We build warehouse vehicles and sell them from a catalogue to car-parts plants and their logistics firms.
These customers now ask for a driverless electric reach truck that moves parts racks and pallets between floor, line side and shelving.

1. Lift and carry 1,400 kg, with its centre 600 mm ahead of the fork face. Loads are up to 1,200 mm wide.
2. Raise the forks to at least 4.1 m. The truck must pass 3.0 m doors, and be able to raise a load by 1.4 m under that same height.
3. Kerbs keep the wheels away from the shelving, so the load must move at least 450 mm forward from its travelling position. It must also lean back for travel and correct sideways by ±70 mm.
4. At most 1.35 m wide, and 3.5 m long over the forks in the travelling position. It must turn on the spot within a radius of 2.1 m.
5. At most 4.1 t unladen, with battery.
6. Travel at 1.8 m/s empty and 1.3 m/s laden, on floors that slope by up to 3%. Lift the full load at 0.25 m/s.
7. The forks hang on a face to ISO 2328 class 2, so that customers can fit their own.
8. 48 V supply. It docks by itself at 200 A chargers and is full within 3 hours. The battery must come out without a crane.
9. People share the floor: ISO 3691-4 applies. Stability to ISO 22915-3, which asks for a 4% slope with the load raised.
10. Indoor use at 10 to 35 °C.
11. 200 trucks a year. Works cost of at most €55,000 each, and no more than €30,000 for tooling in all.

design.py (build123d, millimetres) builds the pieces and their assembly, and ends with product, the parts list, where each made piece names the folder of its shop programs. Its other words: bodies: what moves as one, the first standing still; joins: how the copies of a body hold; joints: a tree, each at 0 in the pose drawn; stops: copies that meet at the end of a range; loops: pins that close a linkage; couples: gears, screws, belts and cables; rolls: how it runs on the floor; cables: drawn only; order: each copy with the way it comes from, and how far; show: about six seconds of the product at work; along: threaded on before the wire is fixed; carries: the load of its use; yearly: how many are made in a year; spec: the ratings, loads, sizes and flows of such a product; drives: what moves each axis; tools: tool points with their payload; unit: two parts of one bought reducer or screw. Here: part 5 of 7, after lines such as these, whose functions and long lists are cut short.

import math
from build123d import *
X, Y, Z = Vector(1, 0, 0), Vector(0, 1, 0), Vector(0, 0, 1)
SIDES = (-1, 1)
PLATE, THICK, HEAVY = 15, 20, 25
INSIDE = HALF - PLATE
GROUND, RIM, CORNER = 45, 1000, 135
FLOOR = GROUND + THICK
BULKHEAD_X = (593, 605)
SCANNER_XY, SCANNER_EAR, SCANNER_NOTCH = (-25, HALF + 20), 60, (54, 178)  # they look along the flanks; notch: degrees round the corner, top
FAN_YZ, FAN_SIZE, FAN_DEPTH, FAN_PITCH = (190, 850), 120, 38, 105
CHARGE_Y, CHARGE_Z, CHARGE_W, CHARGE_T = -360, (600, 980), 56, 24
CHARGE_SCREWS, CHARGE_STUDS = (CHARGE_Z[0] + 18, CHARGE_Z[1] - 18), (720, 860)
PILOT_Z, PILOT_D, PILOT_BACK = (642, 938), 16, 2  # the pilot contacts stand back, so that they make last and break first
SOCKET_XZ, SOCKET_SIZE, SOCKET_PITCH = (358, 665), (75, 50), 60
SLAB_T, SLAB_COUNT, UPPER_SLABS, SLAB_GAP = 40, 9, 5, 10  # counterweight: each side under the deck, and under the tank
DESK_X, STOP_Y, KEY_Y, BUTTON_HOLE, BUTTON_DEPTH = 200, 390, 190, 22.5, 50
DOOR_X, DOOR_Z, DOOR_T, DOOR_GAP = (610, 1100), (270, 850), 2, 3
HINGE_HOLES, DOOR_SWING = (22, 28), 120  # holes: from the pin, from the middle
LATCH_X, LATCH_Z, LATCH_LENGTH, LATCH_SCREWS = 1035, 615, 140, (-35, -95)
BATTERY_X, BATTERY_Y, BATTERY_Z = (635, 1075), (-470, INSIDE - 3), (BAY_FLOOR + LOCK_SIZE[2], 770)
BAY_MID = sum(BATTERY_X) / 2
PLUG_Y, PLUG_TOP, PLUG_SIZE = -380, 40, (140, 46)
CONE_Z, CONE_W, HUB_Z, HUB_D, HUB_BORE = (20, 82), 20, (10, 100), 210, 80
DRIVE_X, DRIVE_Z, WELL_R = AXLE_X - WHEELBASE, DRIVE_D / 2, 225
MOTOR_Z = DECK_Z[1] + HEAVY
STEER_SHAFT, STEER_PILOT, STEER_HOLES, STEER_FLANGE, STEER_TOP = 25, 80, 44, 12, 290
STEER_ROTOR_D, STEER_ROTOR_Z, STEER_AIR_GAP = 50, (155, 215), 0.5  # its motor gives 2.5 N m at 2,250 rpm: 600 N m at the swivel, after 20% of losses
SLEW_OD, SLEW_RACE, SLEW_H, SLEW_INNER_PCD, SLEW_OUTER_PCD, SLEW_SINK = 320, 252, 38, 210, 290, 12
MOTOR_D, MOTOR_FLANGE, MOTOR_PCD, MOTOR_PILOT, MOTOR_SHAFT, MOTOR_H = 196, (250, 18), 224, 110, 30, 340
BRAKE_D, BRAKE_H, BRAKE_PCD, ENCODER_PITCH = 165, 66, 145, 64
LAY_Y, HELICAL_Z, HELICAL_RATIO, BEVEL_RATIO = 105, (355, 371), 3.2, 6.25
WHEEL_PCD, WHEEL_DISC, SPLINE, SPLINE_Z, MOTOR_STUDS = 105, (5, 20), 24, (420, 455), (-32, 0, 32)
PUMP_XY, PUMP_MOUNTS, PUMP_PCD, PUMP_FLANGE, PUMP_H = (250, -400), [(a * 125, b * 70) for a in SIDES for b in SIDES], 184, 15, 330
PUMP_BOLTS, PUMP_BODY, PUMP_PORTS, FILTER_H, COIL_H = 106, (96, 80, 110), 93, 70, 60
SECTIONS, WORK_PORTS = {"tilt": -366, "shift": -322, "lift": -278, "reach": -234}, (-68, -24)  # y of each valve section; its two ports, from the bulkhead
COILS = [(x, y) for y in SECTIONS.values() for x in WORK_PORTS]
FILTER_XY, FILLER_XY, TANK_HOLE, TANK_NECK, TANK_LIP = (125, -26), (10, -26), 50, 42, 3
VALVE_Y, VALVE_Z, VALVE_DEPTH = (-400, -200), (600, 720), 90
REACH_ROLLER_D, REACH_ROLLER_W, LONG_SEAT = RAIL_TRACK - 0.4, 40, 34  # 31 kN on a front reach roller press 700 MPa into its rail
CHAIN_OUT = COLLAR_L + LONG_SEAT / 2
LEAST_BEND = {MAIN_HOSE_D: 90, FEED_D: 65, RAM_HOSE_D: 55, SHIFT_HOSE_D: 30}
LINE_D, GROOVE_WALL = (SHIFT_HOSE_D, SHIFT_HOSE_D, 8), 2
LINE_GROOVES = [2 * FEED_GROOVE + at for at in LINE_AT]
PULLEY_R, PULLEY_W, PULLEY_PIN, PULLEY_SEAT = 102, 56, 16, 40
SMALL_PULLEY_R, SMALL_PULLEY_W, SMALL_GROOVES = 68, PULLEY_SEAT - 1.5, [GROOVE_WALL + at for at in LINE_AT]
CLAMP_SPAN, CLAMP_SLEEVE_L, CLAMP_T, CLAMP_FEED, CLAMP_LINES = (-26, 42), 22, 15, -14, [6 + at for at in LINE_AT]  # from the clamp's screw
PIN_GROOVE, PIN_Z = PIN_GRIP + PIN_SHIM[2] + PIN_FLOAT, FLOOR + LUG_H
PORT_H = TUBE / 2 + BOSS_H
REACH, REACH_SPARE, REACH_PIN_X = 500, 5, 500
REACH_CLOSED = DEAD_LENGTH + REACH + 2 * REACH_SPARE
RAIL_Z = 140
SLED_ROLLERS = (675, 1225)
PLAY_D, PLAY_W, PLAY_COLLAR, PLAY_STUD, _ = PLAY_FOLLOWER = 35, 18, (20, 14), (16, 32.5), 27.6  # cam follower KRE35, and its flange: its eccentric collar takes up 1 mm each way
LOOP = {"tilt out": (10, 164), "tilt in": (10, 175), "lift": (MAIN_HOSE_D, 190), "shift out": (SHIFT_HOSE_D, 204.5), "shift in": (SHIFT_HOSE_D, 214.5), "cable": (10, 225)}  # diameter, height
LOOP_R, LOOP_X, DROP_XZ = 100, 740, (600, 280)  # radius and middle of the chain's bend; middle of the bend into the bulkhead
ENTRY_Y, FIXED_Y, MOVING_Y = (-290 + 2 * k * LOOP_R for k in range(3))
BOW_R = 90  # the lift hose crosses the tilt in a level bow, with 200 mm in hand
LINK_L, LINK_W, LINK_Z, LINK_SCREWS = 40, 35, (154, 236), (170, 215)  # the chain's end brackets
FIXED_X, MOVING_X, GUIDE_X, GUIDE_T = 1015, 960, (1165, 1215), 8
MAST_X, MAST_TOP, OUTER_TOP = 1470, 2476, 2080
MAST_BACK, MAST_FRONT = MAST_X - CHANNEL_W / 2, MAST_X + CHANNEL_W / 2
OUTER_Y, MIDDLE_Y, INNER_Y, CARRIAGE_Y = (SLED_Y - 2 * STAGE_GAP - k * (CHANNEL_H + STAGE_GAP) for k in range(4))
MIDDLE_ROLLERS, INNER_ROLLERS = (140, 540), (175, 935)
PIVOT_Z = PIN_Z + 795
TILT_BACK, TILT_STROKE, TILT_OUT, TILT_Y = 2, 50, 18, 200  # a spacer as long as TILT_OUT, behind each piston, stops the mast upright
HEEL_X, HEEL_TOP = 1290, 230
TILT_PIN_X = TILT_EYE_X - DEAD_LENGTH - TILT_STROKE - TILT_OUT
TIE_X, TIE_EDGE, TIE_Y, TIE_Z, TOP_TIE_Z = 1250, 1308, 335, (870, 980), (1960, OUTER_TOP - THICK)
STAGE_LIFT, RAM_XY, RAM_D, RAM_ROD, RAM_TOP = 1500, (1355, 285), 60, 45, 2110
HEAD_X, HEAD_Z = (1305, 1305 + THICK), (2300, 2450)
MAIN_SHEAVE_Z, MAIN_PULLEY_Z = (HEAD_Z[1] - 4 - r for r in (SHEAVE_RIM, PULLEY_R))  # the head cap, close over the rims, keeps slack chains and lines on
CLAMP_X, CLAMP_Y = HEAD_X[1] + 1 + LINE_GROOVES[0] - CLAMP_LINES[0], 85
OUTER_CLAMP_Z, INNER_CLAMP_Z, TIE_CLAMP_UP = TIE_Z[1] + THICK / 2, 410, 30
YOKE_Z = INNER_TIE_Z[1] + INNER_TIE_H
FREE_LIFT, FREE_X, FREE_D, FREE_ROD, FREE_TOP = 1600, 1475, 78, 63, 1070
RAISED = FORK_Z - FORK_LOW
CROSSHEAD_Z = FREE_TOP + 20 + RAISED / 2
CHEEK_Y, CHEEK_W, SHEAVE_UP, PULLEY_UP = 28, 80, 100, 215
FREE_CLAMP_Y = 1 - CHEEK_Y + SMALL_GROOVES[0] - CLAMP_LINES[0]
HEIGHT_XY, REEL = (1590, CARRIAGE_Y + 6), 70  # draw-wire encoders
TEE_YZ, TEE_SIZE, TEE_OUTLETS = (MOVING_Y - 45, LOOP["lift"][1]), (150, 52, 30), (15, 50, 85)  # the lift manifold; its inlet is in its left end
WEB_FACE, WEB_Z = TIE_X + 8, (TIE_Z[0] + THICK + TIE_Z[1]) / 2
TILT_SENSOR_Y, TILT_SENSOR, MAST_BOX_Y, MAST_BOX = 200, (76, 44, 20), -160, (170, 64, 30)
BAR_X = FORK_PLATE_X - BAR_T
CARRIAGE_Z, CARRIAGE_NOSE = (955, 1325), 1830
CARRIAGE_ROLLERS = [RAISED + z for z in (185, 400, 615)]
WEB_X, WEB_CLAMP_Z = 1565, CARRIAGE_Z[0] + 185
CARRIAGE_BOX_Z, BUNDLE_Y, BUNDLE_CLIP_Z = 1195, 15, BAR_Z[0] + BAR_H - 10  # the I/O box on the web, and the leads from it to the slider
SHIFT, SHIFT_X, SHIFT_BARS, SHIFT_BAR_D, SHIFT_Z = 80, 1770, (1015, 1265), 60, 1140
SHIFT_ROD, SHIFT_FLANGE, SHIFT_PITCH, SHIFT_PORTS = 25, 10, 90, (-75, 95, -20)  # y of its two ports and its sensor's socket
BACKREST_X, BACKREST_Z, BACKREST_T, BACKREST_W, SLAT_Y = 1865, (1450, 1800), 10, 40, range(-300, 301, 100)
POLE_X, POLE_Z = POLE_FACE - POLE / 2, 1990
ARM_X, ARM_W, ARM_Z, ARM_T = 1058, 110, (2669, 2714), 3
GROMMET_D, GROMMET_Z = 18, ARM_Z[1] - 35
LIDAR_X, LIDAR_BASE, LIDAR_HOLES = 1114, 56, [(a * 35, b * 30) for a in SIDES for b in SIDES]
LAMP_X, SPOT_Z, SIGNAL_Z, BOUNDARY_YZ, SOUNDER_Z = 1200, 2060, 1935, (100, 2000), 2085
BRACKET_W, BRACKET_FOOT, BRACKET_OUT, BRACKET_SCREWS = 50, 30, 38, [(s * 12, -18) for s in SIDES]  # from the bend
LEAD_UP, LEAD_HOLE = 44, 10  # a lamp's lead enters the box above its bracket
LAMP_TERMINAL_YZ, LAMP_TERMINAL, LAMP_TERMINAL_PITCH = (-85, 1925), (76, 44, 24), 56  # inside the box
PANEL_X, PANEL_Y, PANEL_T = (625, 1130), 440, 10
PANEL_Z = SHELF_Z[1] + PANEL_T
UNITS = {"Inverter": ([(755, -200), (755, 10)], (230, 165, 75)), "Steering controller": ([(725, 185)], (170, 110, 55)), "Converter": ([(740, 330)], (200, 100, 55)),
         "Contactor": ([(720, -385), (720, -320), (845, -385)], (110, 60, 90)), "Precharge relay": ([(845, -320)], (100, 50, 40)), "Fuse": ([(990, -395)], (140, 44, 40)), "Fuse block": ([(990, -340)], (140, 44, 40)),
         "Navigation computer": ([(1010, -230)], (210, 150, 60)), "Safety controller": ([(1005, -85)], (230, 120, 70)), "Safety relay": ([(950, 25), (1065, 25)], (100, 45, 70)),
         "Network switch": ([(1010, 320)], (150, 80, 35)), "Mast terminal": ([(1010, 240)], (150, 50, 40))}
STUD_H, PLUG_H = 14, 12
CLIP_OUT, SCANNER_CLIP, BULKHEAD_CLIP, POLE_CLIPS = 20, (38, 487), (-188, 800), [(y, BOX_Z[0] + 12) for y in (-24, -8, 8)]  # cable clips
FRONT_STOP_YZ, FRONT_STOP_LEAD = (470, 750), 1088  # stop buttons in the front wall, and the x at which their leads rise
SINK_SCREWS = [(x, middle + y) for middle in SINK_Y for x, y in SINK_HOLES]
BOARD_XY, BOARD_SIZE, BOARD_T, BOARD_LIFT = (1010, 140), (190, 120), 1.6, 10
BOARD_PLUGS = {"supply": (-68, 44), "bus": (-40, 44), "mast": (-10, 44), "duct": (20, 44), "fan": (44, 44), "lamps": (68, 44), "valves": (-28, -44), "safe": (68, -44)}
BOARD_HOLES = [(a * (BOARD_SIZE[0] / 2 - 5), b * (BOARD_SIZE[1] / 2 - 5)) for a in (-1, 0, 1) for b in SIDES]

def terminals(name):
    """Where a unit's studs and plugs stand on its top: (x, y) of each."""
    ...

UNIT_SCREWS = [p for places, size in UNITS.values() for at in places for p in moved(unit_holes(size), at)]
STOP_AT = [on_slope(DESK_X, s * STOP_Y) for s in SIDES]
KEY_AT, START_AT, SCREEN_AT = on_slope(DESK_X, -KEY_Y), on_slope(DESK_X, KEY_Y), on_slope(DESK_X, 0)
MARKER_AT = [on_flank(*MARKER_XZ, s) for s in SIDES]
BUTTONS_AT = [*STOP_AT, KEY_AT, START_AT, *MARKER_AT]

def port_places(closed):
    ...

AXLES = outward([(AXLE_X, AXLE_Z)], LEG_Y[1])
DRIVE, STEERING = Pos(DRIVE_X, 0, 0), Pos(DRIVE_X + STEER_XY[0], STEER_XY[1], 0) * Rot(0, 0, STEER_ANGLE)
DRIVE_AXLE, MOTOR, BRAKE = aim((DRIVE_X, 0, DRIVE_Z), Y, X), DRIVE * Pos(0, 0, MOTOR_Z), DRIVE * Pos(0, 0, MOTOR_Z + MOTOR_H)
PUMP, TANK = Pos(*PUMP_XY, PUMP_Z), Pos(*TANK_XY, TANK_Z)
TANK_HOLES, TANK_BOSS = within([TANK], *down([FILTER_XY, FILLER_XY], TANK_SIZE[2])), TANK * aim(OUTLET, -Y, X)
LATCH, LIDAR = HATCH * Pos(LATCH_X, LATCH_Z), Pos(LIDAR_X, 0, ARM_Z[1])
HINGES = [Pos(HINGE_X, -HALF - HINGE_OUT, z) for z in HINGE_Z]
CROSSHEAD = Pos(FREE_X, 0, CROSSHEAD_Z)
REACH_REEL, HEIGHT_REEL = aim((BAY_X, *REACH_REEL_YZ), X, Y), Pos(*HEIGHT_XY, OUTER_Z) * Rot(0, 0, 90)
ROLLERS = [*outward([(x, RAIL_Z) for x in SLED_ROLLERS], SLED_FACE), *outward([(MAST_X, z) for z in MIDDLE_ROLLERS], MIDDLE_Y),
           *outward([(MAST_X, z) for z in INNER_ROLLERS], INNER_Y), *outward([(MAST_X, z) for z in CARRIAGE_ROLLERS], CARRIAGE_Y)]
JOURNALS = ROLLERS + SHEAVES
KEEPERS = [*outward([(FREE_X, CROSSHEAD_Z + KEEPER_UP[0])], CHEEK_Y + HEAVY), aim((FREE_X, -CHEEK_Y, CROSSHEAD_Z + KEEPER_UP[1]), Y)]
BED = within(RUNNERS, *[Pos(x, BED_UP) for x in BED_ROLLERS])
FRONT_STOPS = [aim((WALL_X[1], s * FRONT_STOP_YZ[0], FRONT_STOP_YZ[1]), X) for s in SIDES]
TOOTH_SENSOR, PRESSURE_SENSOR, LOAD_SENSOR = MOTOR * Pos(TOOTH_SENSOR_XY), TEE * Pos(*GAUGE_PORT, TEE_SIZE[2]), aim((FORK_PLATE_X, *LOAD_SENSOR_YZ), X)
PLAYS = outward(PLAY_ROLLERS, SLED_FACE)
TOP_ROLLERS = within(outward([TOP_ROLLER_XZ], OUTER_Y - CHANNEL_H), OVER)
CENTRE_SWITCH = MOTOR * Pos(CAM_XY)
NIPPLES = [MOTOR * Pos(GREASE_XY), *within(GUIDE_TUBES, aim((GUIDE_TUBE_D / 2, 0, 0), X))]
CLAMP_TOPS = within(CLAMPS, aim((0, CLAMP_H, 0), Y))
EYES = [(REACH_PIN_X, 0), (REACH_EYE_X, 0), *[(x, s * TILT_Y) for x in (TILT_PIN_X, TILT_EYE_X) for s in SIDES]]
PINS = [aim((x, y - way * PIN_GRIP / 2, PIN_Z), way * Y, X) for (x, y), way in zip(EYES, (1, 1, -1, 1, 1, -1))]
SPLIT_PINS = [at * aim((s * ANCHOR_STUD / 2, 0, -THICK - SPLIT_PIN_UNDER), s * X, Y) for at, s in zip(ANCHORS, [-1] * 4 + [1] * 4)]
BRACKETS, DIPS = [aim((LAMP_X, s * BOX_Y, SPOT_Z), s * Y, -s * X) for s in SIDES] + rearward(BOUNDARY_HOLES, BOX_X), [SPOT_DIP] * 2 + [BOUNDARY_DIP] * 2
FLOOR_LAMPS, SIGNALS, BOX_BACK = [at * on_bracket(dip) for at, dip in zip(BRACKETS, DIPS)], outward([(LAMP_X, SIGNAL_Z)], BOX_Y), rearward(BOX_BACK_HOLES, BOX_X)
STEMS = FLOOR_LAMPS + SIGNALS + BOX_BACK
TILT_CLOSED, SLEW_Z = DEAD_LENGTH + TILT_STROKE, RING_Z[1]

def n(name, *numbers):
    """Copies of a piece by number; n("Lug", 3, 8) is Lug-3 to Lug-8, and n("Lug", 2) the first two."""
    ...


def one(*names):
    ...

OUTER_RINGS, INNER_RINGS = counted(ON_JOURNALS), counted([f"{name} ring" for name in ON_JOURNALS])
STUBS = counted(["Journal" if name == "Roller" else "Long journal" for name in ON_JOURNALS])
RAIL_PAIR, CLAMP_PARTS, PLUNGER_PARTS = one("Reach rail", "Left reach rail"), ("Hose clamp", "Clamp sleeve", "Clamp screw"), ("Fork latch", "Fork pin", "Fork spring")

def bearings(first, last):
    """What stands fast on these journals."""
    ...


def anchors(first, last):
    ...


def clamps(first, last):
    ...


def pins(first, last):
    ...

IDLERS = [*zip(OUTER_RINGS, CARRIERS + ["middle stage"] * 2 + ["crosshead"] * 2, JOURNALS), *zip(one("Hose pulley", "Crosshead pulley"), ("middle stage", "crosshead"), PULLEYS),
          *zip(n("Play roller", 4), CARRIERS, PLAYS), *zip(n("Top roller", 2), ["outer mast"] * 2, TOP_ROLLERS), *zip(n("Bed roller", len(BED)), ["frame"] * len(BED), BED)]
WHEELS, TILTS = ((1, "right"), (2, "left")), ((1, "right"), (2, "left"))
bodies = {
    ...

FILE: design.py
    "outer mast": one("Outer foot", "Heel plate", "Tie web", "Lift manifold", "Pole plate", "Pole", "Grommet", "Lidar arm", "Lamp box", "Lamp box lid", "Lidar base", "Lidar head", "Obstacle camera", "Speaker", "Tilt sensor", "Mast box")
    + [c for name in ("Outer rail", "Mast tie", "Top tie", "Trunnion", "Pivot ball", "Lift barrel", "Ram screw", "Manifold screw", "Blue spot", "Signal lamp", "Boundary light") for c in n(name, 2)]
    + one("Pressure sensor", "Outer clamp bracket") + clamps(1, 1) + n("Lamp grommet", 4) + n("Bracket screw", 8) + one("Lamp terminal")
    + [c for name in ("Tie cheek", "Anchor block", "Top roller seat", "Top roller stud", "Top roller nut", "Spot bracket", "Boundary bracket", "Terminal screw") for c in n(name, 2)]
    + n("Lug", 9, 12) + pins(5, 6) + anchors(1, 2) + n("Pole screw", 4) + n("Lidar screw", 4) + n("Web screw", 4) + ["Wire encoder-2"] + n("Reel screw", 3, 4) + n("Stem nut", len(STEMS)) + n("Cable clip", 3, 5)
    + n("Mast cable clip", 3, 4),
    "middle stage": one("Middle foot", "Head plate", "Head cap", "Pulley screw") + n("Middle rail", 2) + n("Head gusset", 2) + n("Lift plunger", 2) + n("Ram screw", 3, 4) + n("Foot screw", 4) + bearings(5, 8) + bearings(19, 20),
    "inner stage": one("Inner foot", "Ram yoke", "Free-lift barrel") + n("Inner rail", 2) + n("Inner tie", 3) + ["Ram screw-5"] + n("Rail stop", 2) + n("Rail stop screw", 4) + bearings(9, 12) + anchors(3, 6)
    + one("Inner clamp bracket") + clamps(2, 3),
    "crosshead": one("Free-lift plunger", "Crosshead base", "Crosshead post", "Crosshead cheek") + ["Ram screw-6", "Pulley screw-2"] + n("Keeper screw", 3) + bearings(21, 22),
    "fork carriage": one("Carriage web", "Anchor plate", "Shift barrel", "Carriage box") + n("Carriage side", 2) + n("Guide tube", 2) + n("Guide bush", 4) + n("Guide wiper", 4) + n("Grease nipple", 2, 3)
    + n("Shift screw", 4) + n("Web screw", 5, 6) + ["Wire eye-2"] + clamps(4, 4) + bearings(13, 18) + anchors(7, 8),
    "slider": one("Shift rod", "Shift nut", "Fork plate", "Left fork plate", "Lower fork bar", "Upper fork bar", "Pallet camera", "Sensor tab", "Load sensor")
    + [c for name in ("Slider cheek", "Guide bar", "Fork", *PLUNGER_PARTS, "Tip sensor", "Backrest post", "Backrest rail", "Camera screw") for c in n(name, 2)]
    + n("Bar washer", 4) + n("Bar screw", 4) + n("Backrest slat", len(SLAT_Y)) + n("Backrest bolt", 6) + ["Mast cable clip-2"],
    "hatch": one("Hatch", "Grille", "Gauge window", "Latch housing") + n("Moving leaf", 2) + n("Hinge screw", 5, 8) + n("Hinge nut", 4) + n("Grille screw", 4) + n("Grille nut", 4) + n("Latch screw", 2),
    "latch": one("Latch handle", "Tongue", "Tongue screw"),
    **{copy.lower(): [copy] for copy, _, _ in IDLERS},
}


def joint(name, kind, on, moves, at, axis, travel=None, **more):
    return {"name": name, "type": kind, "on": on, "moves": moves, "at": list(at), "axis": list(axis), **({"range": list(travel)} if travel else {}), **more}


joints = [
    joint("steer", "hinge", "frame", "swivel", (DRIVE_X, 0, SLEW_Z + SLEW_H / 2), Z, (-90, 90)),
    joint("traction", "hinge", "swivel", "drive wheel", (DRIVE_X, 0, DRIVE_Z), Y),
    joint("layshaft", "hinge", "swivel", "layshaft", (DRIVE_X, LAY_Y, HELICAL_Z[0]), Z),
    joint("traction rotor", "hinge", "frame", "traction rotor", (DRIVE_X, 0, MOTOR_Z), Z),
    joint("pinion", "hinge", "frame", "pinion", STEERING.position + MOTOR_Z * Z, Z),
    joint("steering rotor", "hinge", "frame", "steering rotor", STEERING.position + (MOTOR_Z + STEER_ROTOR_Z[0]) * Z, Z),
    *[joint(f"{side} wheel", "hinge", "frame", f"{side} wheel", (AXLES[k - 1] * Pos(0, 0, sum(CONE_Z) / 2)).position, Y) for k, side in WHEELS],
    joint("reach", "slide", "frame", "reach carriage", (SLED_ROLLERS[1], 0, RAIL_Z), X, (0, REACH)),
    joint("tilt", "hinge", "reach carriage", "outer mast", (MAST_X, 0, PIVOT_Z), Y, (-TILT_BACK, 0)),  # leaning forward, the truck would stand on less than 4%
    *[joint(f"{side} tilt barrel", "hinge", "reach carriage", f"{side} tilt barrel", (*EYES[k + 1], PIN_Z), Y) for k, side in TILTS],
    *[joint(f"{side} tilt rod", "slide", f"{side} tilt barrel", f"{side} tilt rod", (*EYES[k + 3], PIN_Z), X) for k, side in TILTS],
    joint("mast lift", "slide", "outer mast", "middle stage", (MAST_X, 0, MIDDLE_ROLLERS[1]), Z, (0, STAGE_LIFT)),  # starts only when the free lift has ended
    joint("inner stage", "slide", "middle stage", "inner stage", (MAST_X, 0, INNER_ROLLERS[1]), Z),
    joint("free lift", "slide", "inner stage", "fork carriage", (MAST_X, 0, CARRIAGE_ROLLERS[1]), Z, (-RAISED, FREE_LIFT - RAISED)),
    joint("crosshead", "slide", "inner stage", "crosshead", CROSSHEAD.position, Z),
    joint("side shift", "slide", "fork carriage", "slider", (SHIFT_X, 0, SHIFT_Z), Y, (-SHIFT, SHIFT)),
    joint("latch", "hinge", "hatch", "latch", LATCH.position, -Y, (0, 90), holds_by=one("Latch handle", "Latch housing")),  # the tongue opens upward, so its weight keeps it shut
    joint("hatch", "hinge", "frame", "hatch", HINGES[0].position, -Z, (0, DOOR_SWING), after={"latch": 90}),
    *[joint(copy.lower(), "hinge", body, copy.lower(), (place * Pos(0, 0, PLAY_W / 2 if place in PLAYS + BED else CHAIN_OUT)).position, place.z_axis.direction) for copy, body, place in IDLERS],
]


def weld(piece, *others):
    return [[piece, other, "weld"] for other in others]


def pairs(first, second, how):
    return [[a, b, how] for a, b in zip(first, second)]


def twice(copies, times=2):
    return [c for c in copies for _ in range(times)]


SIDE_PLATES = one("Hatch side", "Plain side")
# Welds are MAG: butt welds between rear shell and side plates and between the fork plate's halves, fillets elsewhere.
# Journals and trunnions are welded from both sides: a fillet round the collar (leg 5, on trunnions 8), and the bevel groove behind, ground flush. Rated load puts 45 MPa at most on them.
# A stub axle has a fillet of leg 12 round its flange (30 MPa), laid before the leg plate goes on.
# The frame's floor, shell, bulkhead and sides are welded from inside while it is empty. The lower slabs are then lowered in, and the deck is welded over them from above
# (fillet of leg 8, 5 MPa) before anything stands on it. The tank's boss is spin-welded.
# Screws in tapped holes, and the nuts of cam followers and stems, go on with medium threadlocker.
joins = [
    *weld("Rear floor-1", "Rear shell-1", "Bulkhead-1", *SIDE_PLATES, *n("Lug", 2)), *weld("Rear shell-1", "Deck-1", *SIDE_PLATES),
    *weld("Bulkhead-1", "Deck-1", "Bay floor-1", "Shelf-1", *SIDE_PLATES, *n("Leg plate", 2)), *weld("Bay floor-1", "Front wall-1", *SIDE_PLATES, *n("Runner", 2), *n("Leg plate", 2)),
    *weld("Front wall-1", *SIDE_PLATES), *weld("Deck-1", *n("Pump post", 4), *SIDE_PLATES), *weld("Shelf-1", "Front wall-1", "Air duct-1", *n("Hood post", 4)), *weld("Hatch side-1", "Hatch stop-1"),
    *pairs(n("Counterweight", 2 * SLAB_COUNT), twice(one("Rear floor")) + n("Counterweight", 2 * SLAB_COUNT), "weld"),
    *pairs(n("Upper counterweight", UPPER_SLABS) + one("Tank chock"), one("Deck") + n("Upper counterweight", UPPER_SLABS), "weld"), *weld("Hose tray-1", "Bay floor-1", "Bulkhead-1", "Chain post-1"),
    *weld("Bulkhead-1", *RAIL_PAIR), *[j for name in ("Leg plate", "Stub axle") for j in pairs(RAIL_PAIR, n(name, 2), "weld")],
    *[j for name in ("Leg top", "Leg sole", "Fender") for j in pairs(n("Leg plate", 2), n(name, 2), "weld")],
    *[j for name in ("Leg top", "Leg sole", "Fender") for j in pairs(SIDE_PLATES, n(name, 2), "weld")],
    *weld("Reach floor-1", *n("Reach side", 2), *n("Lug", 3, 8), "Hose guide-1", "Wire tab-1"), *weld("Reach bridge-1", *n("Reach side", 2)), *pairs(n("Reach side", 2), n("Block seat", 2), "weld"),
    *weld("Scanner beam-1", *n("Reach side", 2)),
    *pairs(STUBS, twice(n("Reach side", 2) + n("Middle rail", 2) + n("Inner rail", 2)) + twice(n("Carriage side", 2), 3) + twice(one("Head plate")) + one("Crosshead post", "Crosshead cheek"), "weld"),
    *[j for tie in one("Outer foot") + n("Mast tie", 2) + n("Top tie", 2) for j in weld(tie, *n("Outer rail", 2))], *pairs(n("Outer rail", 2), n("Trunnion", 2), "weld"),
    *[j for tie in n("Top tie", 2) for j in weld(tie, *n("Tie cheek", 2), *n("Anchor block", 2), *n("Top roller seat", 2))], *pairs(n("Tie cheek", 2) + n("Top roller seat", 2), n("Outer rail", 2) * 2, "weld"),
    *weld("Heel plate-1", "Outer foot-1", *n("Lug", 9, 12)), *weld("Tie web-1", *n("Mast tie", 2)),
    *pairs(one("Outer clamp bracket", "Inner clamp bracket", "Sensor tab"), ["Mast tie-2", "Inner tie-1", "Lower fork bar-1"], "weld"),
    *weld("Head cap-1", "Head plate-1", *n("Middle rail", 2)), *weld("Head plate-1", *n("Head gusset", 2)), *pairs(n("Middle rail", 2), n("Head gusset", 2), "weld"),
    *[j for tie in one("Inner foot") + n("Inner tie", 3) for j in weld(tie, *n("Inner rail", 2))], *weld("Inner tie-1", "Inner foot-1"), *weld("Inner tie-2", "Ram yoke-1"), *weld("Crosshead base-1", *one("Crosshead post", "Crosshead cheek")),
    *weld("Carriage web-1", "Anchor plate-1", *n("Carriage side", 2)), *[j for piece in one("Anchor plate") + n("Guide tube", 2) for j in weld(piece, *n("Carriage side", 2))],
    *[j for bar in one("Lower fork bar", "Upper fork bar") for j in weld(bar, *one("Fork plate", "Left fork plate"), *n("Slider cheek", 2))], *weld("Fork plate-1", "Left fork plate-1"),
    *[j for rail in n("Backrest rail", 2) for j in weld(rail, *n("Backrest post", 2), *n("Backrest slat", len(SLAT_Y)))],
    *weld("Pole-1", "Pole plate-1", "Lidar arm-1"), *weld("Lamp box-1", "Pole plate-1", "Lamp box lid-1"),
    *pairs(n("Load tyre", 2) + n("Bearing cup", 4) + n("Hub seal", 2), n("Wheel hub", 2) + twice(n("Wheel hub", 2)) + n("Wheel hub", 2), "press"),
    *pairs(n("Pivot bush", 2) + n("Pivot ball", 2) + n("Guide bush", 4) + n("Guide wiper", 4), n("Pivot block", 2) + n("Trunnion", 2) + n("Guide tube", 2) * 4, "press"),
    *pairs(one("Return filter", "Filler cap", "Tank", "Tank", "Grommet") + n("Lamp grommet", 4), n("Tank bush", 2) * 2 + one("Pole") + one("Lamp box") * 4, "press"),  # pushed in by hand, and held by squeezed rubber and a bead
    ["Tank boss-1", "Tank-1", "weld"], ["Suction hose end-1", "Suction strainer-1", "press"], ["Hose clip-1", "Suction hose end-1", "clamp"],
    ["Battery plug-1", "Battery-1", "press"],  # held by its sprung contacts, and pulled by hand
    ["Tank-1", f"Upper counterweight-{UPPER_SLABS}", "rests"],
    ["Gauge window-1", "Hatch-1", "glue"], ["Strap liner-1", "Tank strap-1", "glue"],
]


def put(copies, way=None, travel=60):
    copies = [copies] if isinstance(copies, str) else copies
    return {"put": copies, **({"from": list(way), "travel": travel} if way is not None else {})}


def lead(copies, *moves):
    """A way in of several straight moves, listed from the copy's place outward."""
    return {**put(copies), "path": [list(move) for move in moves]}


def each(copies, way, travel=60):
    return [put(copy, way, travel) for copy in copies]


def sideways(name, travel=60, count=2, inward=False):
    """The copies of the right side from the right, those of the left side from the left."""
    return [put(n(name, 1 + k * count // 2, (k + 1) * count // 2), (-s if inward else s) * Y, travel) for k, s in enumerate(SIDES)]


def along(name, places, first=1, travel=60, way=1):
    """Each copy along its own axis."""
    return [put(f"{name}-{first + k}", way * at.z_axis.direction, travel) for k, at in enumerate(places)]


def group(name, *steps):
    return {"group": name, "steps": list(steps)}


def journal_steps(first, last):
    return [put(STUBS[k], JOURNALS[k].z_axis.direction, 30) for k in range(first - 1, last)]


def roller_steps(first, last):
    steps = []
    for k in range(first, last + 1):
        rings, way = [INNER_RINGS[k - 1], OUTER_RINGS[k - 1]], JOURNALS[k - 1].z_axis.direction
        steps += [lead(rings, (LONG_SEAT + 0.4) * way, -200 * Z) if way == X else put(rings, way, 40), *each(n("Pad shim", k, min(k, len(ROLLERS))), way, 10), put(f"Side pad-{k}", way, 10), put(f"Pad screw-{k}", way, 25)]
    return steps


def anchor_steps(first, last):
    return [step for k in range(first, last + 1) for step in (group(f"anchor {k}", put(f"Chain anchor-{k}"), put(f"Anchor top nut-{k}", -Z, 70)), put(f"@anchor {k}", Z, 55),
                                                              put(f"Anchor nut-{k}", -Z, 35), put(f"Anchor lock nut-{k}", -Z, 20), put(f"Split pin-{k}", SPLIT_PINS[k - 1].z_axis.direction, 30))]


def clamp_steps(first, last):
    return [put(f"{name}-{k}", CLAMP_TOPS[k - 1].z_axis.direction, 35) for k in range(first, last + 1) for name in CLAMP_PARTS]


def pin_steps(first, last, *onward):
    return [step for k in range(first, last + 1) for way in [PINS[k - 1].z_axis.direction] for step in (lead(f"Pin-{k}", -80 * way, *onward), lead(f"Pin shim-{k}", 9 * way, *onward), lead(f"Circlip-{k}", 8 * way, *onward))]


def wheel_steps(k, way):
    return [group(f"wheel {k}", put(f"Wheel hub-{k}"), put(f"Load tyre-{k}", way, 110), put([f"Bearing cup-{2 * k - 1}", f"Bearing cone-{2 * k - 1}"], -way), put(f"Hub seal-{k}", -way),
                  put(f"Cone spacer-{k}", way), put([f"Bearing cup-{2 * k}", f"Bearing cone-{2 * k}"], way)),
            put(f"@wheel {k}", way, 120), put(f"Axle nut-{k}", way), put(f"Hub cap-{k}", way), put(n("Hub cap screw", 4 * k - 3, 4 * k), way)]


DESK = SCREEN_AT.z_axis.direction
order = [
    put("Rear floor-1"), put(n("Lug", 2), Z), put("Bulkhead-1", Z), put("Rear shell-1", Z, 1000),
    put(RAIL_PAIR, X), *sideways("Stub axle"), *sideways("Leg plate", 120), *sideways("Fender", 120), *sideways("Leg sole", 120), put("Hose tray-1", X), put("Chain post-1", Z), put("Bay floor-1", Z), put(n("Runner", 2), Z),
    put("Front wall-1", X), group("shelf", put("Shelf-1"), put("Air duct-1", -Z)), put("@shelf", Z, 200), put(n("Hood post", 4), Z), put("Hatch side-1", -Y), put("Plain side-1", Y), put(n("Leg top", 2), Z), put("Hatch stop-1", -X),
    *each(n("Counterweight", 2 * SLAB_COUNT), Z, 1000), put("Deck-1", Z, 600), put(n("Pump post", 4), Z), *each(n("Upper counterweight", UPPER_SLABS), Z, 600), put("Tank chock-1", Z),
    *wheel_steps(1, -Y), *wheel_steps(2, Y), put(n("Anti-tip block", 2), -Z), put(n("Anti-tip screw", 2), -Z), *[lead(clip, 10 * Z, -150 * X) for clip in n("Cable clip", 2)], put(n("Scanner", 2), -X, 100), put(n("Scanner screw", 4), -Z),
    put(n("Buffer", 2), X), put("Wire encoder-1", X), put(n("Reel screw", 2), X), put("Chain end-1", X, 180), put(n("Chain end screw", 2), Y, 25), put("Mast cable clip-1", -X),
    *[lead([f"Bed stud-{k + 1}", f"Bed roller-{k + 1}"], 20 * at.z_axis.direction, 60 * Z, -1100 * Y) for k, at in enumerate(BED)],
    *[lead(copies, -60 * Z, -200 * X, -1100 * Y) for copies in (n("Duct fan", 2), n("Duct fan screw", 8))], put(n("Stop button", 3, 4), X), put(n("Panel nut", 7, 8), -X),
    group("reach carriage", put("Reach floor-1"), *each(n("Lug", 3, 8), Z), put(one("Hose guide", "Wire tab"), Z), *sideways("Reach side"), put("Reach bridge-1", -X), put("Scanner beam-1", X), put(n("Block seat", 2), Z),
          *journal_steps(1, 4), *roller_steps(1, 4), *[put([f"Play stud-{k + 1}", f"Play roller-{k + 1}"], at.z_axis.direction) for k, at in enumerate(PLAYS)], *along("Play nut", PLAYS, 1, 25, -1),
          put("Wire eye-1", -X), put("Chain end-2", Y), put(n("Chain end screw", 3, 4), -Y, 25), *[lead([f"Tilt barrel-{k}", f"Tilt rod-{k}"], 100 * Z, -60 * X, 600 * Z) for k in (1, 2)], *pin_steps(3, 4), put(one("Reach barrel", "Reach rod"), Z), *pin_steps(2, 2)),
    put("@reach carriage", X, 1400), *pin_steps(1, 1, -200 * X, -200 * Z), put(n("Rail end", 2), X), put(n("Rail end bolt", 4), X),
    group("drive unit", put(one("Gearbox case", "Gearbox input", "Gearbox layshaft", "Gearbox output")), put(one("Drive wheel", "Drive tyre"), -Y, 150), put(n("Wheel bolt", 5), -Y),
          put("Centre cam-1", Z), put(n("Cam screw", 2), Z), put("Ring gear-1", Z), put(one("Slewing inner ring", "Slewing outer ring"), Z), put(n("Ring gear screw", 8), Z, 70),
          group("drive plate", put("Drive plate-1"), put("Grease nozzle-1", -Z), put("Grease nipple-1", Z)), put("@drive plate", Z), put(n("Slewing screw", 8), Z), put(one("Tooth sensor", "Centre switch"), Z, 80),
          group("steering", put(one("Steering motor", "Steering rotor", "Steering shaft")), put("Pinion key-1", STEERING.x_axis.direction), put("Pinion-1", -Z), put("Circlip-7", -Z)),
          put("@steering", Z, 120), put(n("Steering screw", 4), Z), put(one("Traction stator", "Traction rotor"), Z, 100), put(n("Motor screw", 4), Z),
          put(one("Brake body", "Brake disc"), Z, 80), put(n("Brake screw", 3), Z, 90), put("Motor encoder-1", Z), put(n("Encoder screw", 2), Z)),
    put("@drive unit", Z, 1200), put(n("Drive plate bolt", 6), Z), put("Hose support-1", Z), put("Valve block-1", Z, 500), put(n("Valve screw", 4), -X, 105), put(n("Pump mount", 4), Z),
    group("pump set", put("Pump motor-1"), put("Gear pump-1", -Z), put(n("Pump screw", 2), -Z), put("Pump plate-1", -Z, 140), put(n("Pump motor screw", 4), Z)),
    put("@pump set", Z, 700), put(n("Pump mount screw", 4), Z),
    group("tank", put("Tank-1"), put("Tank boss-1", -Y), group("strainer", put("Suction strainer-1"), put("Strainer seal-1", Y, 180)), put("@strainer", -Y, 180)), put("@tank", Z, 600),
    put("Suction hose end-1", -Y, 45), put("Hose clip-1", -Y, 45),
    group("strap", put("Tank strap-1"), put("Strap liner-1", -Z, 400)), put("@strap", Z, 600),
    put(n("Strap screw", 2), Z), put(n("Tank bush", 2), Z), put("Return filter-1", Z, 270), put("Filler cap-1", Z),
    group("mast", put("Outer foot-1"), put(n("Outer rail", 2), Z), put("Heel plate-1", Z), *each(n("Lug", 9, 12), -X), *sideways("Trunnion"), put("Mast tie-1", -X), put("Tie web-1", -X), put("Mast tie-2", -X),
          put("Top tie-1", Z, 140), put(n("Tie cheek", 2) + n("Anchor block", 2) + n("Top roller seat", 2), Z, 110), put("Top tie-2", Z), put("Outer clamp bracket-1", X), *clamp_steps(1, 1), *anchor_steps(1, 2),
          put(["Lift barrel-1", "Lift plunger-1"], Z, 2100), put(["Lift barrel-2", "Lift plunger-2"], Z, 2100), put(n("Ram screw", 2), -Z),
          put("Wire encoder-2", Z), put(n("Reel screw", 3, 4), Z), put(one("Lift manifold", "Tilt sensor", "Mast box"), -X), put(n("Manifold screw", 2) + n("Web screw", 4), -X),
          put("Pressure sensor-1", -X), put(n("Mast cable clip", 3, 4), -Z),
          group("middle stage", put("Head plate-1"), put(n("Head gusset", 2), X), put(n("Middle rail", 2), X), put("Head cap-1", Z), *journal_steps(5, 8), *journal_steps(19, 20), *roller_steps(5, 8),
                *roller_steps(19, 20), put("Hose pulley-1", X), put("Pulley screw-1", X),
                group("inner stage", put("Inner foot-1"), put(n("Inner rail", 2), Z), put("Inner tie-1", Z), put(n("Inner tie", 2, 3), -X), put("Ram yoke-1", Z), put("Inner clamp bracket-1", -X), *journal_steps(9, 12),
                      *roller_steps(9, 12), *anchor_steps(3, 6), *clamp_steps(2, 3), put(one("Free-lift barrel", "Free-lift plunger"), Z, 2400), put("Ram screw-5", -Z)),
                put("@inner stage", -Z, 2450), put("Middle foot-1", -Z), put(n("Foot screw", 4), -Z)),
          put("@middle stage", Z, 2450), put(n("Ram screw", 3, 4), Z),
          *[put([f"Top roller stud-{k + 1}", f"Top roller-{k + 1}"], at.z_axis.direction) for k, at in enumerate(TOP_ROLLERS)], *along("Top roller nut", TOP_ROLLERS, 1, 30, -1),
          group("fork carriage", put("Carriage web-1"), put("Anchor plate-1", -X), *sideways("Carriage side"), put(n("Guide tube", 2), Y, 300), *journal_steps(13, 18), *roller_steps(13, 18), *anchor_steps(7, 8),
                *sideways("Guide bush", 70, 4), *sideways("Guide wiper", count=4), *along("Grease nipple", NIPPLES[1:], 2), put("Carriage box-1", X), put(n("Web screw", 5, 6), X),
                put("Wire eye-2", Y), *clamp_steps(4, 4), put(one("Shift barrel", "Shift rod"), Y, 450), put(n("Shift screw", 4), Y)),
          put("@fork carriage", Z, 1600), *[lead(f"Rail stop-{k + 1}", -60 * s * Y, 200 * X) for k, s in enumerate(SIDES)],
          *[lead(f"Rail stop screw-{k + 1}", -60 * s * Y, 200 * X) for k, s in enumerate(twice(SIDES))],
          group("crosshead", put("Crosshead base-1"), put(one("Crosshead post", "Crosshead cheek"), Z), *journal_steps(21, 22), *roller_steps(21, 22), *along("Keeper screw", KEEPERS, travel=20)),
          put("@crosshead", X, 150), put("Ram screw-6", Z), put("Crosshead pulley-1", X, 140), lead("Pulley screw-2", 80 * Y, 200 * X),
          *[step for k, s in zip((1, 2), SIDES) for step in (group(f"block {k}", put(f"Pivot block-{k}"), put([f"Pivot bush-{k}", f"Pivot ball-{k}"], -s * Y)), put(f"@block {k}", s * Y))]),
    lead("@mast", 30 * Z, 700 * X), put(n("Block bolt", 4), Z, 120), *pin_steps(5, 6, 27 * X, -200 * Z), put(["Scanner-3", "Cable clip-6"], Z), put(n("Scanner screw", 5, 6), -Z),
    group("slider", put("Fork plate-1"), put("Left fork plate-1", Y), put(one("Lower fork bar", "Upper fork bar"), -X), put(n("Slider cheek", 2) + one("Sensor tab"), -X), put("Pallet camera-1", -Z), put(n("Camera screw", 2), -Z, 70), put("Load sensor-1", X),
          put("Mast cable clip-2", -X)),
    lead("@slider", -50 * Y, 200 * X), put(n("Guide bar", 2), -Y, 550), *sideways("Bar washer", count=4), *sideways("Bar screw", count=4), put("Shift nut-1", -Y),
    *sideways("Fork", 160), *[put([f"{name}-{k}" for name in PLUNGER_PARTS], Z) for k in (1, 2)], put(n("Tip sensor", 2), X),
    group("backrest", put("Backrest rail-1"), put(n("Backrest slat", len(SLAT_Y)), Z), put("Backrest rail-2", Z), *sideways("Backrest post")), put("@backrest", X, 120), *sideways("Backrest bolt", count=6),
    group("pole", put("Pole plate-1"), put("Pole-1", -X), put("Lidar arm-1", Z), put("Lamp box-1", -X), put("Lamp box lid-1", -X), put("Grommet-1", -X), *[lead(clip, -10 * X, -100 * Z) for clip in n("Cable clip", 3, 5)],
          put("Lamp terminal-1", -Z), put(n("Terminal screw", 2), X), *along("Lamp grommet", BRACKETS),
          put(one("Lidar base", "Lidar head"), Z), put(n("Lidar screw", 4), -Z)),
    put("@pole", -X), put(n("Pole screw", 4), -X), *sideways("Spot bracket"), put(n("Boundary bracket", 2), -X), *along("Bracket screw", twice(BRACKETS)),
    *along("Blue spot", FLOOR_LAMPS[:2]), *along("Boundary light", FLOOR_LAMPS[2:]), *sideways("Signal lamp"), put(one("Obstacle camera", "Speaker"), -X),
    *[lead(f"Stem nut-{k + 1}", -10 * at.z_axis.direction, (100 if k < len(FLOOR_LAMPS) else -240) * Z) for k, at in enumerate(STEMS)],
    group("panel", put("Panel-1"), put(n("Heat sink", 2), -Z), put(n("Sink screw", len(SINK_SCREWS)), Z),
          put([copy for name, (places, _) in UNITS.items() for copy in n(name, len(places))], Z), put(n("Unit screw", len(UNIT_SCREWS)), Z), put(n("Standoff", len(BOARD_HOLES)), Z), put("Valve board-1", Z), put(n("Board screw", len(BOARD_HOLES)), Z)),
    put("@panel", Z, 320), put(n("Panel screw", 4), Z), put(one("Charging plate") + n("Charging contact", 2) + n("Pilot contact", 2), -X), put(n("Charging screw", 2), -X), put("Service socket-1", -Y), put(n("Socket screw", 2), -Y),
    put("Battery lock-1", Z), put("Battery-1", -Y, 1100), put(n("Lock screw", 2), Z), put("Battery plug-1", Z, 30),
    group("hatch", put("Hatch-1"), put("Grille-1", -Y), put(n("Grille screw", 4), -Y), put(n("Grille nut", 4), Y), put("Gauge window-1", -Y), put(one("Latch housing", "Latch handle"), -Y), put(n("Latch screw", 2), Y),
          put("Tongue-1", Y), put("Tongue screw-1", Y), *[put([f"Fixed leaf-{k}", f"Moving leaf-{k}"], -Y) for k in (1, 2)], put(n("Hinge screw", 5, 8), -Y), put(n("Hinge nut", 4), Y)),
    {"put": ["@hatch"], "turn": {"at": [DOOR_X[1] + DOOR_GAP, -INSIDE, LATCH_Z], "axis": [0, 0, 1], "angle": 3}, "path": [[-25, 0, 0], [0, -100, 0]]}, put(n("Hinge screw", 4), -Y),
    group("rear cover", put("Rear cover-1"), put("Fan-1", X), put(n("Fan screw", 4), -X)), put("@rear cover", -X), put("Wheel cover-1", -X), put(n("Cover screw", 10), -X),
    group("hood", put("Hood-1"), put(n("Stop button", 2) + one("Key switch", "Start button", "Screen"), DESK), *along("Marker lamp", MARKER_AT), *along("Panel nut", BUTTONS_AT, way=-1), put(n("Screen screw", 4), -DESK)),
    put("@hood", Z, 200), put(n("Hood sleeve", 4), Z), put(n("Hood screw", 4), Z),
]

# ---- Cables, hoses and chains
POWER, EARTH, SIGNAL, SAFE, HOSE = "orange rubber", "black rubber", "grey rubber", "yellow rubber", "black rubber"


def to(x=None, y=None, z=None, r=None):
    """The next corner of a run: coordinates left out stay as they are; r is its radius, if a sheave sets it."""
    return x, y, z, r


def run(d, finish, *way, bend=None):
    """A cable through rounded corners. A body's name in the way says what carries the corners after it."""
    body, corners = "frame", []
    for item in way:
        if isinstance(item, str):
            body = item
        else:
            item = (*item, None)
            corners.append((body, Vector(*[old if new is None else new for new, old in zip(item[:3], corners[-1][1] if corners else item)]), item[3] or bend or 3.4 * d))
    heading = [(b[1] - a[1]).normalized() for a, b in zip(corners, corners[1:])]
    through = [(*corners[0][:2], heading[0])]
    for (body, at, r), before, after in zip(corners[1:], heading, heading[1:]):
        half = math.radians(before.get_angle(after)) / 2
        marks = [(at - before * r * math.tan(half), before), (at + after * r * math.tan(half), after)]
        if half > 0.5:
            marks.insert(1, (at + (after - before).normalized() * r * (1 / math.cos(half) - 1), (before + after).normalized()))
        through += [(body, p, t) for p, t in marks[:1 if half < 0.01 else 3] if (p - through[-1][1]).length > 0.5]
    through.append((*corners[-1][:2], heading[-1]))
    return {"d": d, "finish": finish, "through": [[body, [round(v, 2) for v in p], [round(v, 4) for v in t]] for body, p, t in through]}


def hose(d, *way):
    return run(d, HOSE, *way, bend=LEAST_BEND[d])


def terminal(name, kind, k, copy=0):
    (x, y), (places, size) = terminals(name)[kind][k], UNITS[name]
    return places[copy][0] + x, places[copy][1] + y, PANEL_Z + size[2] + (STUD_H, PLUG_H)[kind]


def post(name, k, copy=0):
    return terminal(name, 0, k, copy)


def plug(name, k, copy=0):
    return terminal(name, 1, k, copy)


def board(name, step=0):
    return BOARD_XY[0] + BOARD_PLUGS[name][0] + step, BOARD_XY[1] + BOARD_PLUGS[name][1], PANEL_Z + BOARD_LIFT + BOARD_T


def onto(end):
    """Across to a terminal, and down on it."""
    return to(end[0], end[1]), end


def link(d, finish, start, end, lane):
    """Up from one terminal to a height under the hood, across, and down on another."""
    return run(d, finish, start, to(z=lane), *onto(end))


def spot(place, x=0, y=0, z=0):
    return tuple((place * Pos(x, y, z)).position)


def from_battery(k):
    return (BAY_MID + 35 * k, PLUG_Y - PLUG_SIZE[1] / 2 - 5, BATTERY_Z[1] + PLUG_TOP / 2), to(y=-PANEL_Y - 32)


def safety(name):
    return plug(SAFETY, SAFETY_PLUGS.index(name))


def from_desk(place, depth, end, drop):
    return run(5, SIGNAL, spot(place, z=-depth), spot(place, z=-BUTTON_DEPTH - drop), *onto(end))


def chain_bend(z):
    """From the energy chain's fixed end round its bend."""
    return (LOOP_X - LOOP_R, FIXED_Y, z, LOOP_R), "reach carriage", to(y=MOVING_Y, r=LOOP_R)

def reach_loop(name, onward=70):
    """Down behind the bulkhead, through it and round in the tray, and through the energy chain to the reach carriage."""
    z = LOOP[name][1]
    r, turn = DROP_XZ[1] - z, FIXED_X + LINK_L / 2 + LOOP_R
    return to(DROP_XZ[0] - r, ENTRY_Y, DROP_XZ[1] + 40), to(z=z, r=r), to(x=turn, r=LOOP_R), to(y=FIXED_Y, r=LOOP_R), *chain_bend(z), to(x=MOVING_X + onward)


def work_port(section, k):
    return (BULKHEAD_X[0] + WORK_PORTS[k], SECTIONS[section], VALVE_Z[0]), to(z=VALVE_Z[0] - 90)


def over_main_pulley(d, clamp, groove):
    """From the outer mast's clamp over the pulley, and down through the inner stage's clamp."""
    x, y, r = CLAMP_X + clamp, CLAMP_Y - d / 2, PULLEY_R - d / 2
    return (to(x, -y, TIE_Z[0] - 50), to(z=OUTER_CLAMP_Z + 30), "middle stage", to(HEAD_X[1] + 1 + groove, -r, MAIN_PULLEY_Z - 100), to(z=MAIN_PULLEY_Z + r, r=r), to(y=r, r=r), to(z=MAIN_PULLEY_Z - 100),
            "inner stage", to(x, y, INNER_CLAMP_Z + 30))


def to_carriage(k):
    """From the outer mast over both pulleys, and down to the window in the carriage's web."""
    d = LINE_D[k]
    r = SMALL_PULLEY_R - d / 2
    return (*over_main_pulley(d, CLAMP_LINES[k], LINE_GROOVES[k]), to(z=INNER_CLAMP_Z - 100 + 12 * k, r=40), to(MAST_BACK + d / 2, FREE_CLAMP_Y + CLAMP_LINES[k], r=40), to(z=YOKE_Z + 40),
            "crosshead", to(FREE_X - r, z=CROSSHEAD_Z + PULLEY_UP - 70), to(z=CROSSHEAD_Z + PULLEY_UP + r, r=r), to(x=FREE_X + r, r=r), to(z=CROSSHEAD_Z + PULLEY_UP - 20),
            "fork carriage", to(WEB_X - d / 2, z=WEB_CLAMP_Z + 25), to(z=CARRIAGE_Z[0] + 90 + 15 * k))


def onto_shifter(k):
    """Across to a boss of the shift cylinder, and down on it."""
    return to(SHIFT_X - 60 - 20 * (k % 2), SHIFT_PORTS[k], SHIFT_Z + PORT_H + 30), to(x=SHIFT_X), to(z=SHIFT_Z + PORT_H)


def to_slider(a, b):
    """One of four leads in a bundle: from the carriage box, with slack for the side shift, over the lower guide tube and down through the slider's clip."""
    x, y = 2 * a, 2 * b
    return ("fork carriage", (CARRIAGE_BOX_FACE, BUNDLE_Y + y, CARRIAGE_BOX_Z + x), to(x=CARRIAGE_BOX_FACE + 65 + x), to(z=BUNDLE_CLIP_Z + 28 + x),
            "slider", to(x=BAR_X - CLIP_OUT + x), to(z=BUNDLE_CLIP_Z - 10), to(x=BAR_X - 13 + x, z=BUNDLE_CLIP_Z - 28))


def through_wall(lamp, bracket, dip):
    """From a floor lamp's stem through the grommet above its bracket."""
    back = (LEAD_UP - BRACKET_OUT * math.cos(math.radians(dip))) / math.sin(math.radians(dip))
    return spot(lamp, z=-12), spot(lamp, z=-back), spot(bracket, 0, LEAD_UP, -34)


def toward(start, centre, radius):
    """Where a run from start meets an upright barrel."""
    return to(*list(Vector(centre) + (Vector(start) - Vector(centre)).normalized() * radius)[:2])


def round_the_rail(side, y):
    """From the front of an outer rail, above the pivot, back to the mast box."""
    return to(MAST_FRONT + 8, side * (OUTER_Y + 10), 1040), to(x=1300), to(BOX_MID, MAST_BOX_Y + y), to(z=WEB_Z + MAST_BOX[1] / 2)


RISER_X, TEE_TOP, BOX_MID = HEEL_X - 22, (HEEL_X - TEE_SIZE[2] / 2, TEE_YZ[1] + TEE_SIZE[1] / 2), WEB_FACE - 18
COMPUTER, SAFETY, RELAY, STEERER, SWITCH, MAST = "Navigation computer", "Safety controller", "Safety relay", "Steering controller", "Network switch", "Mast terminal"
SAFETY_PLUGS = ("pump off", "contactor", "precharge", "charge plus", "charge minus", "stop 1", "scanner 1", "reach", "traction off", "computer", "supply", "stop 3",
                "speed", "steering angle", "centre", "pilot 1", "pilot 2", "steering off", "brake relay", "start", "scanner 2", "stop 2", "mast", "valve relay", "stop 4")
FILTER, CARRIAGE_BOX_FACE, BOW_X = spot(TANK_HOLES[0], z=TANK_LIP), WEB_X + THICK + MAST_BOX[2], MOVING_X + LINK_L / 2 + 10 + BOW_R
REACH_PORTS, TILT_PORTS = ([x + port for port in port_places(closed)] for x, closed in ((REACH_PIN_X, REACH_CLOSED), (TILT_PIN_X, TILT_CLOSED)))
LAMP_LEADS = [*map(through_wall, FLOOR_LAMPS, BRACKETS, DIPS), *[(spot(at, z=-12), spot(at, z=-32)) for at in SIGNALS + BOX_BACK[1:]]]
POLE_LEADS = ((to(z=LAMP_TERMINAL_YZ[1] + 5), to(y=LAMP_TERMINAL_YZ[0] + LAMP_TERMINAL[0] / 2)), (to(z=SIGNAL_Z), spot(BOX_BACK[0], z=-12)),
              (to(z=POLE_Z), to(POLE_X + 12, 0, GROMMET_Z), to(x=LIDAR_X), to(z=ARM_Z[1])))  # to the lamp terminal, the obstacle camera and the lidar

# Supply rails
#   48 V, 390 A with all motors at rated power, 750 A for seconds: 640 A battery plug, 95 mm2 leads, 400 A main fuse, 500 A Contactor-1; from there a 50 mm2 lead to each
#     inverter (220 A and 150 A rated), and a 63 A fuse to the steering controller. Neither pole is on the frame.
#   Precharge, 2.2 A: 5 A fuse, relay and 22 ohm across Contactor-1, which closes only once the drives' capacitors are full.
#   Charging, 200 A: rear contacts, Contactor-2 in the plus lead and Contactor-3 in the minus lead, main fuse. The safety controller closes them only at rest and while the dock bridges
#     the two pilot contacts, and releases travel only once both mirror contacts read open. A safety stop at the dock leaves them closed; they open after the charger has run down.
#   24 V, 20 A: converter, fed through a 20 A fuse ahead of the contactors and started by the key switch; to computer, safety controller, safety relays, network switch and valve board.
#     The board takes 7.5 A through a 10 A fuse, and has three more behind it: 5 A for Safety relay-2 and the valves, 5 A for the mast cable, 2 A for fans and marker lamps.
#   5 V: the board's own regulator; the inverters' outputs for their motors' encoders.
# Orange and black leads are single poles, but for the steering motor's, which has three cores; the other colours have two cores or more.
# Lugs, plugs, hose ends and the ties between clips are not drawn, nor the passages inside bought valves and cylinders
# Loads and inputs
#   Traction motor: Inverter-2, three 35 mm2 leads; its encoder and thermistor: Inverter-2. Pump motor and its sensor bearing: Inverter-1.
#   Steering motor and its encoder: steering controller. Eight valve coils (current-regulated, four at a time), fans and marker lamps: valve board.
#   Four stop buttons, start button, rear scanners, the traction encoder's second output, tooth sensor, centre switch, reach encoder, pilot contacts,
#     and the coils and mirror contacts of all three contactors: safety controller. Screen, service socket and battery's bus: computer.
#   The mast terminal gathers 24 V (3 A) and CAN from the valve board, the safety bus and Ethernet into one hybrid cable to the mast box; a second one goes on to the carriage box.
#   Mast box: front scanner, pressure sensor and height encoder on its safe inputs; tilt sensor, lidar and obstacle camera; lamps and speaker, through the lamp terminal.
#   Carriage box: fork-tip sensors on its safe inputs; pallet camera, load sensor and shift sensor. Each has a lead of its own.
# The stop has two channels in each path, all switched and read back by the safety controller:
#   torque: safe torque off at all three controllers, and Contactor-1 with its mirror contact;
#   brake (2 A): two contacts of Safety relay-1, with a varistor and no diode across the coil, so that it applies in 50 ms; valves (3.8 A): two contacts of Safety relay-2.
# After each start the wheel is steered through straight ahead with the truck at rest. The centre switch zeroes the tooth count at the cam's edge, and checks it at every later pass;
# until then, or if the two disagree by a tooth, travel is barred.
# The safety controller also sets the scanners' fields by speed, steering angle and reach, and keeps these limits:
#   2 m/s empty, 1.5 m/s laden; 0.3 m/s with the mast reached out or raised, or with the forks low enough to shade the front scanner;
#   no lifting or reaching out with more than the payload; no lowering once the lift pressure has gone and the chains are slack.
cables = [
    run(18, POWER, *from_battery(1), to(z=1010), *onto(post("Fuse", 1))), link(18, POWER, post("Fuse", 0), post("Contactor", 1), 1055),
    link(12, POWER, post("Contactor", 0), post("Inverter", 4), 1072), link(12, POWER, post("Contactor", 0), post("Inverter", 4, 1), 1108),
    run(18, EARTH, *from_battery(-1), to(z=1105), *onto(post("Inverter", 3))), link(12, EARTH, post("Inverter", 3), post("Inverter", 3, 1), 1045),
    *[run(12, finish, (PLATE + 14, CHARGE_Y, z), to(x=x), to(z=lane), *onto(end))
      for finish, x, z, lane, end in zip((POWER, EARTH), (100, 80), CHARGE_STUDS, (1032, 1046), (post("Contactor", 0, 1), post("Contactor", 0, 2)))],
    link(12, POWER, post("Contactor", 1, 1), post("Fuse", 0), 1048), link(12, EARTH, post("Contactor", 1, 2), post("Inverter", 3), 1064),
    *[link(10, POWER, post("Inverter", k, 1), spot(MOTOR * Rot(0, 0, 45), MOTOR_D / 2 + 24, y, MOTOR_H - 90 + STUD_H), 1032 + 14 * k) for k, y in enumerate(MOTOR_STUDS)],
    *[link(10, POWER, post("Inverter", k), spot(PUMP, 107, y, PUMP_H - 90 + STUD_H), 1010 + 52 * k) for k, y in enumerate(MOTOR_STUDS[::-1])],
    link(7, POWER, post("Contactor", 0), plug("Fuse block", 0), 1075), link(7, POWER, plug("Fuse block", 1), plug(STEERER, 4), 1032), link(7, EARTH, post("Inverter", 3, 1), plug(STEERER, 3), 1010),
    link(10, POWER, plug(STEERER, 0), spot(STEERING, -15, 0, MOTOR_Z + STEER_TOP), 1070), link(6, SIGNAL, plug(STEERER, 1), spot(STEERING, 15, 0, MOTOR_Z + STEER_TOP), 1076),
    link(5, POWER, post("Fuse", 0), plug("Fuse block", 2), 970), link(5, POWER, plug("Fuse block", 3), plug("Converter", 2), 1132), link(5, EARTH, post("Inverter", 3, 1), plug("Converter", 1), 1090),
    link(4, POWER, plug("Fuse block", 4), plug("Precharge relay", 2), 985), link(4, POWER, plug("Precharge relay", 0), post("Contactor", 0), 1012),
    link(6, SIGNAL, plug("Converter", 5), board("supply"), 985), link(6, SIGNAL, plug("Converter", 4), plug(COMPUTER, 0), 1108), link(6, SIGNAL, plug("Converter", 3), safety("supply"), 1000),
    link(5, SIGNAL, plug("Converter", 6), plug(RELAY, 0), 1010), link(5, SIGNAL, plug("Converter", 6), plug(RELAY, 0, 1), 1014),
    link(5, SIGNAL, plug("Converter", 5), plug(SWITCH, 0), 1015), from_desk(KEY_AT, BUTTON_DEPTH, plug("Converter", 0), 22),
    # CAN and Ethernet
    link(5, SIGNAL, plug(COMPUTER, 1), plug("Inverter", 2), 1000), link(5, SIGNAL, plug("Inverter", 1), plug("Inverter", 1, 1), 1000), link(5, SIGNAL, plug("Inverter", 2, 1), plug(STEERER, 2), 1000),
    link(5, SIGNAL, plug(STEERER, 2), board("bus"), 1028), link(5, SIGNAL, plug(COMPUTER, 2), safety("computer"), 992), link(6, "blue rubber", plug(COMPUTER, 7), plug(SWITCH, 3), 1010),
    run(5, SIGNAL, *from_battery(0), to(z=1105), *onto(plug(COMPUTER, 3))), from_desk(SCREEN_AT, 0, plug(COMPUTER, 4), 28),
    run(6, "blue rubber", (SOCKET_XZ[0], 5 - INSIDE, SOCKET_XZ[1]), to(y=35 - INSIDE), to(z=1125), to(600, -PANEL_Y + 30), *onto(plug(COMPUTER, 5))),
    link(5, SIGNAL, plug("Inverter", 0, 1), spot(BRAKE, 0, 10, BRAKE_H + 24), 1005), link(5, SIGNAL, plug("Inverter", 0), spot(PUMP, z=PUMP_H), 1005),
    # Stop circuit: inputs
    *[from_desk(place, BUTTON_DEPTH, safety(name), 42) for place, name in zip((*STOP_AT, START_AT), ("stop 1", "stop 2", "start"))],
    *[run(5, SAFE, spot(place, z=-BUTTON_DEPTH), to(x=FRONT_STOP_LEAD), to(z=1030), *onto(safety(name))) for place, name in zip(FRONT_STOPS, ("stop 3", "stop 4"))],
    *[run(6, SAFE, (SCANNER_XY[0] + 36.7, s * (SCANNER_XY[1] - 36.7), FLOOR + CLIP_OUT), to(SCANNER_CLIP[0] + 26, s * (SCANNER_CLIP[1] - 26)), to(z=RIM + 20), to(500, s * 225, 1096), *onto(safety(name)))
      for s, name in zip(SIDES, ("scanner 1", "scanner 2"))],
    link(5, SAFE, safety("speed"), spot(BRAKE, 0, -10, BRAKE_H + 24), 995), link(5, SAFE, safety("steering angle"), spot(TOOTH_SENSOR, z=6), 1100), link(5, SAFE, safety("centre"), spot(CENTRE_SWITCH, z=6), 1094),
    *[run(4, SAFE, (PLATE + 10, CHARGE_Y, z), to(x=45), to(y=CHARGE_Y + 30 + 8 * k), to(z=1020), *onto(safety(f"pilot {k + 1}"))) for k, z in enumerate(PILOT_Z)],
    run(5, SAFE, spot(REACH_REEL, -REEL / 2, 20, 45), to(y=39), to(x=575), to(z=220), to(y=-165), to(z=1114), *onto(safety("reach"))),
    # Stop circuit: outputs, each with its read-back
    link(5, SAFE, safety("pump off"), plug("Inverter", 3), 995), link(5, SAFE, safety("traction off"), plug("Inverter", 3, 1), 1009), link(5, SAFE, safety("steering off"), plug(STEERER, 5), 1003),
    link(6, SAFE, safety("contactor"), plug("Contactor", 0), 1016), link(5, SAFE, safety("precharge"), plug("Precharge relay", 1), 990),
    link(6, SAFE, safety("charge plus"), plug("Contactor", 0, 1), 1024), link(6, SAFE, safety("charge minus"), plug("Contactor", 0, 2), 1030),
    link(6, SAFE, safety("brake relay"), plug(RELAY, 1), 992), link(6, SAFE, safety("valve relay"), plug(RELAY, 1, 1), 992), link(6, SAFE, plug(RELAY, 2, 1), board("safe"), 992),
    run(6, SAFE, spot(BRAKE, 0, -BRAKE_D / 2, 40), to(y=-120), to(z=1084), *onto(plug(RELAY, 2))),
    # The valve board's outputs
    *[link(4, SIGNAL, board("valves", 10 * (k - 3.5)), (BULKHEAD_X[0] + x, y, VALVE_Z[1] + COIL_H), 1146 - 4 * k) for k, (x, y) in enumerate(COILS)],
    run(4, SIGNAL, (FAN_DEPTH, *FAN_YZ), to(x=70), to(z=RIM - 20), to(780, 250), *onto(board("fan"))),
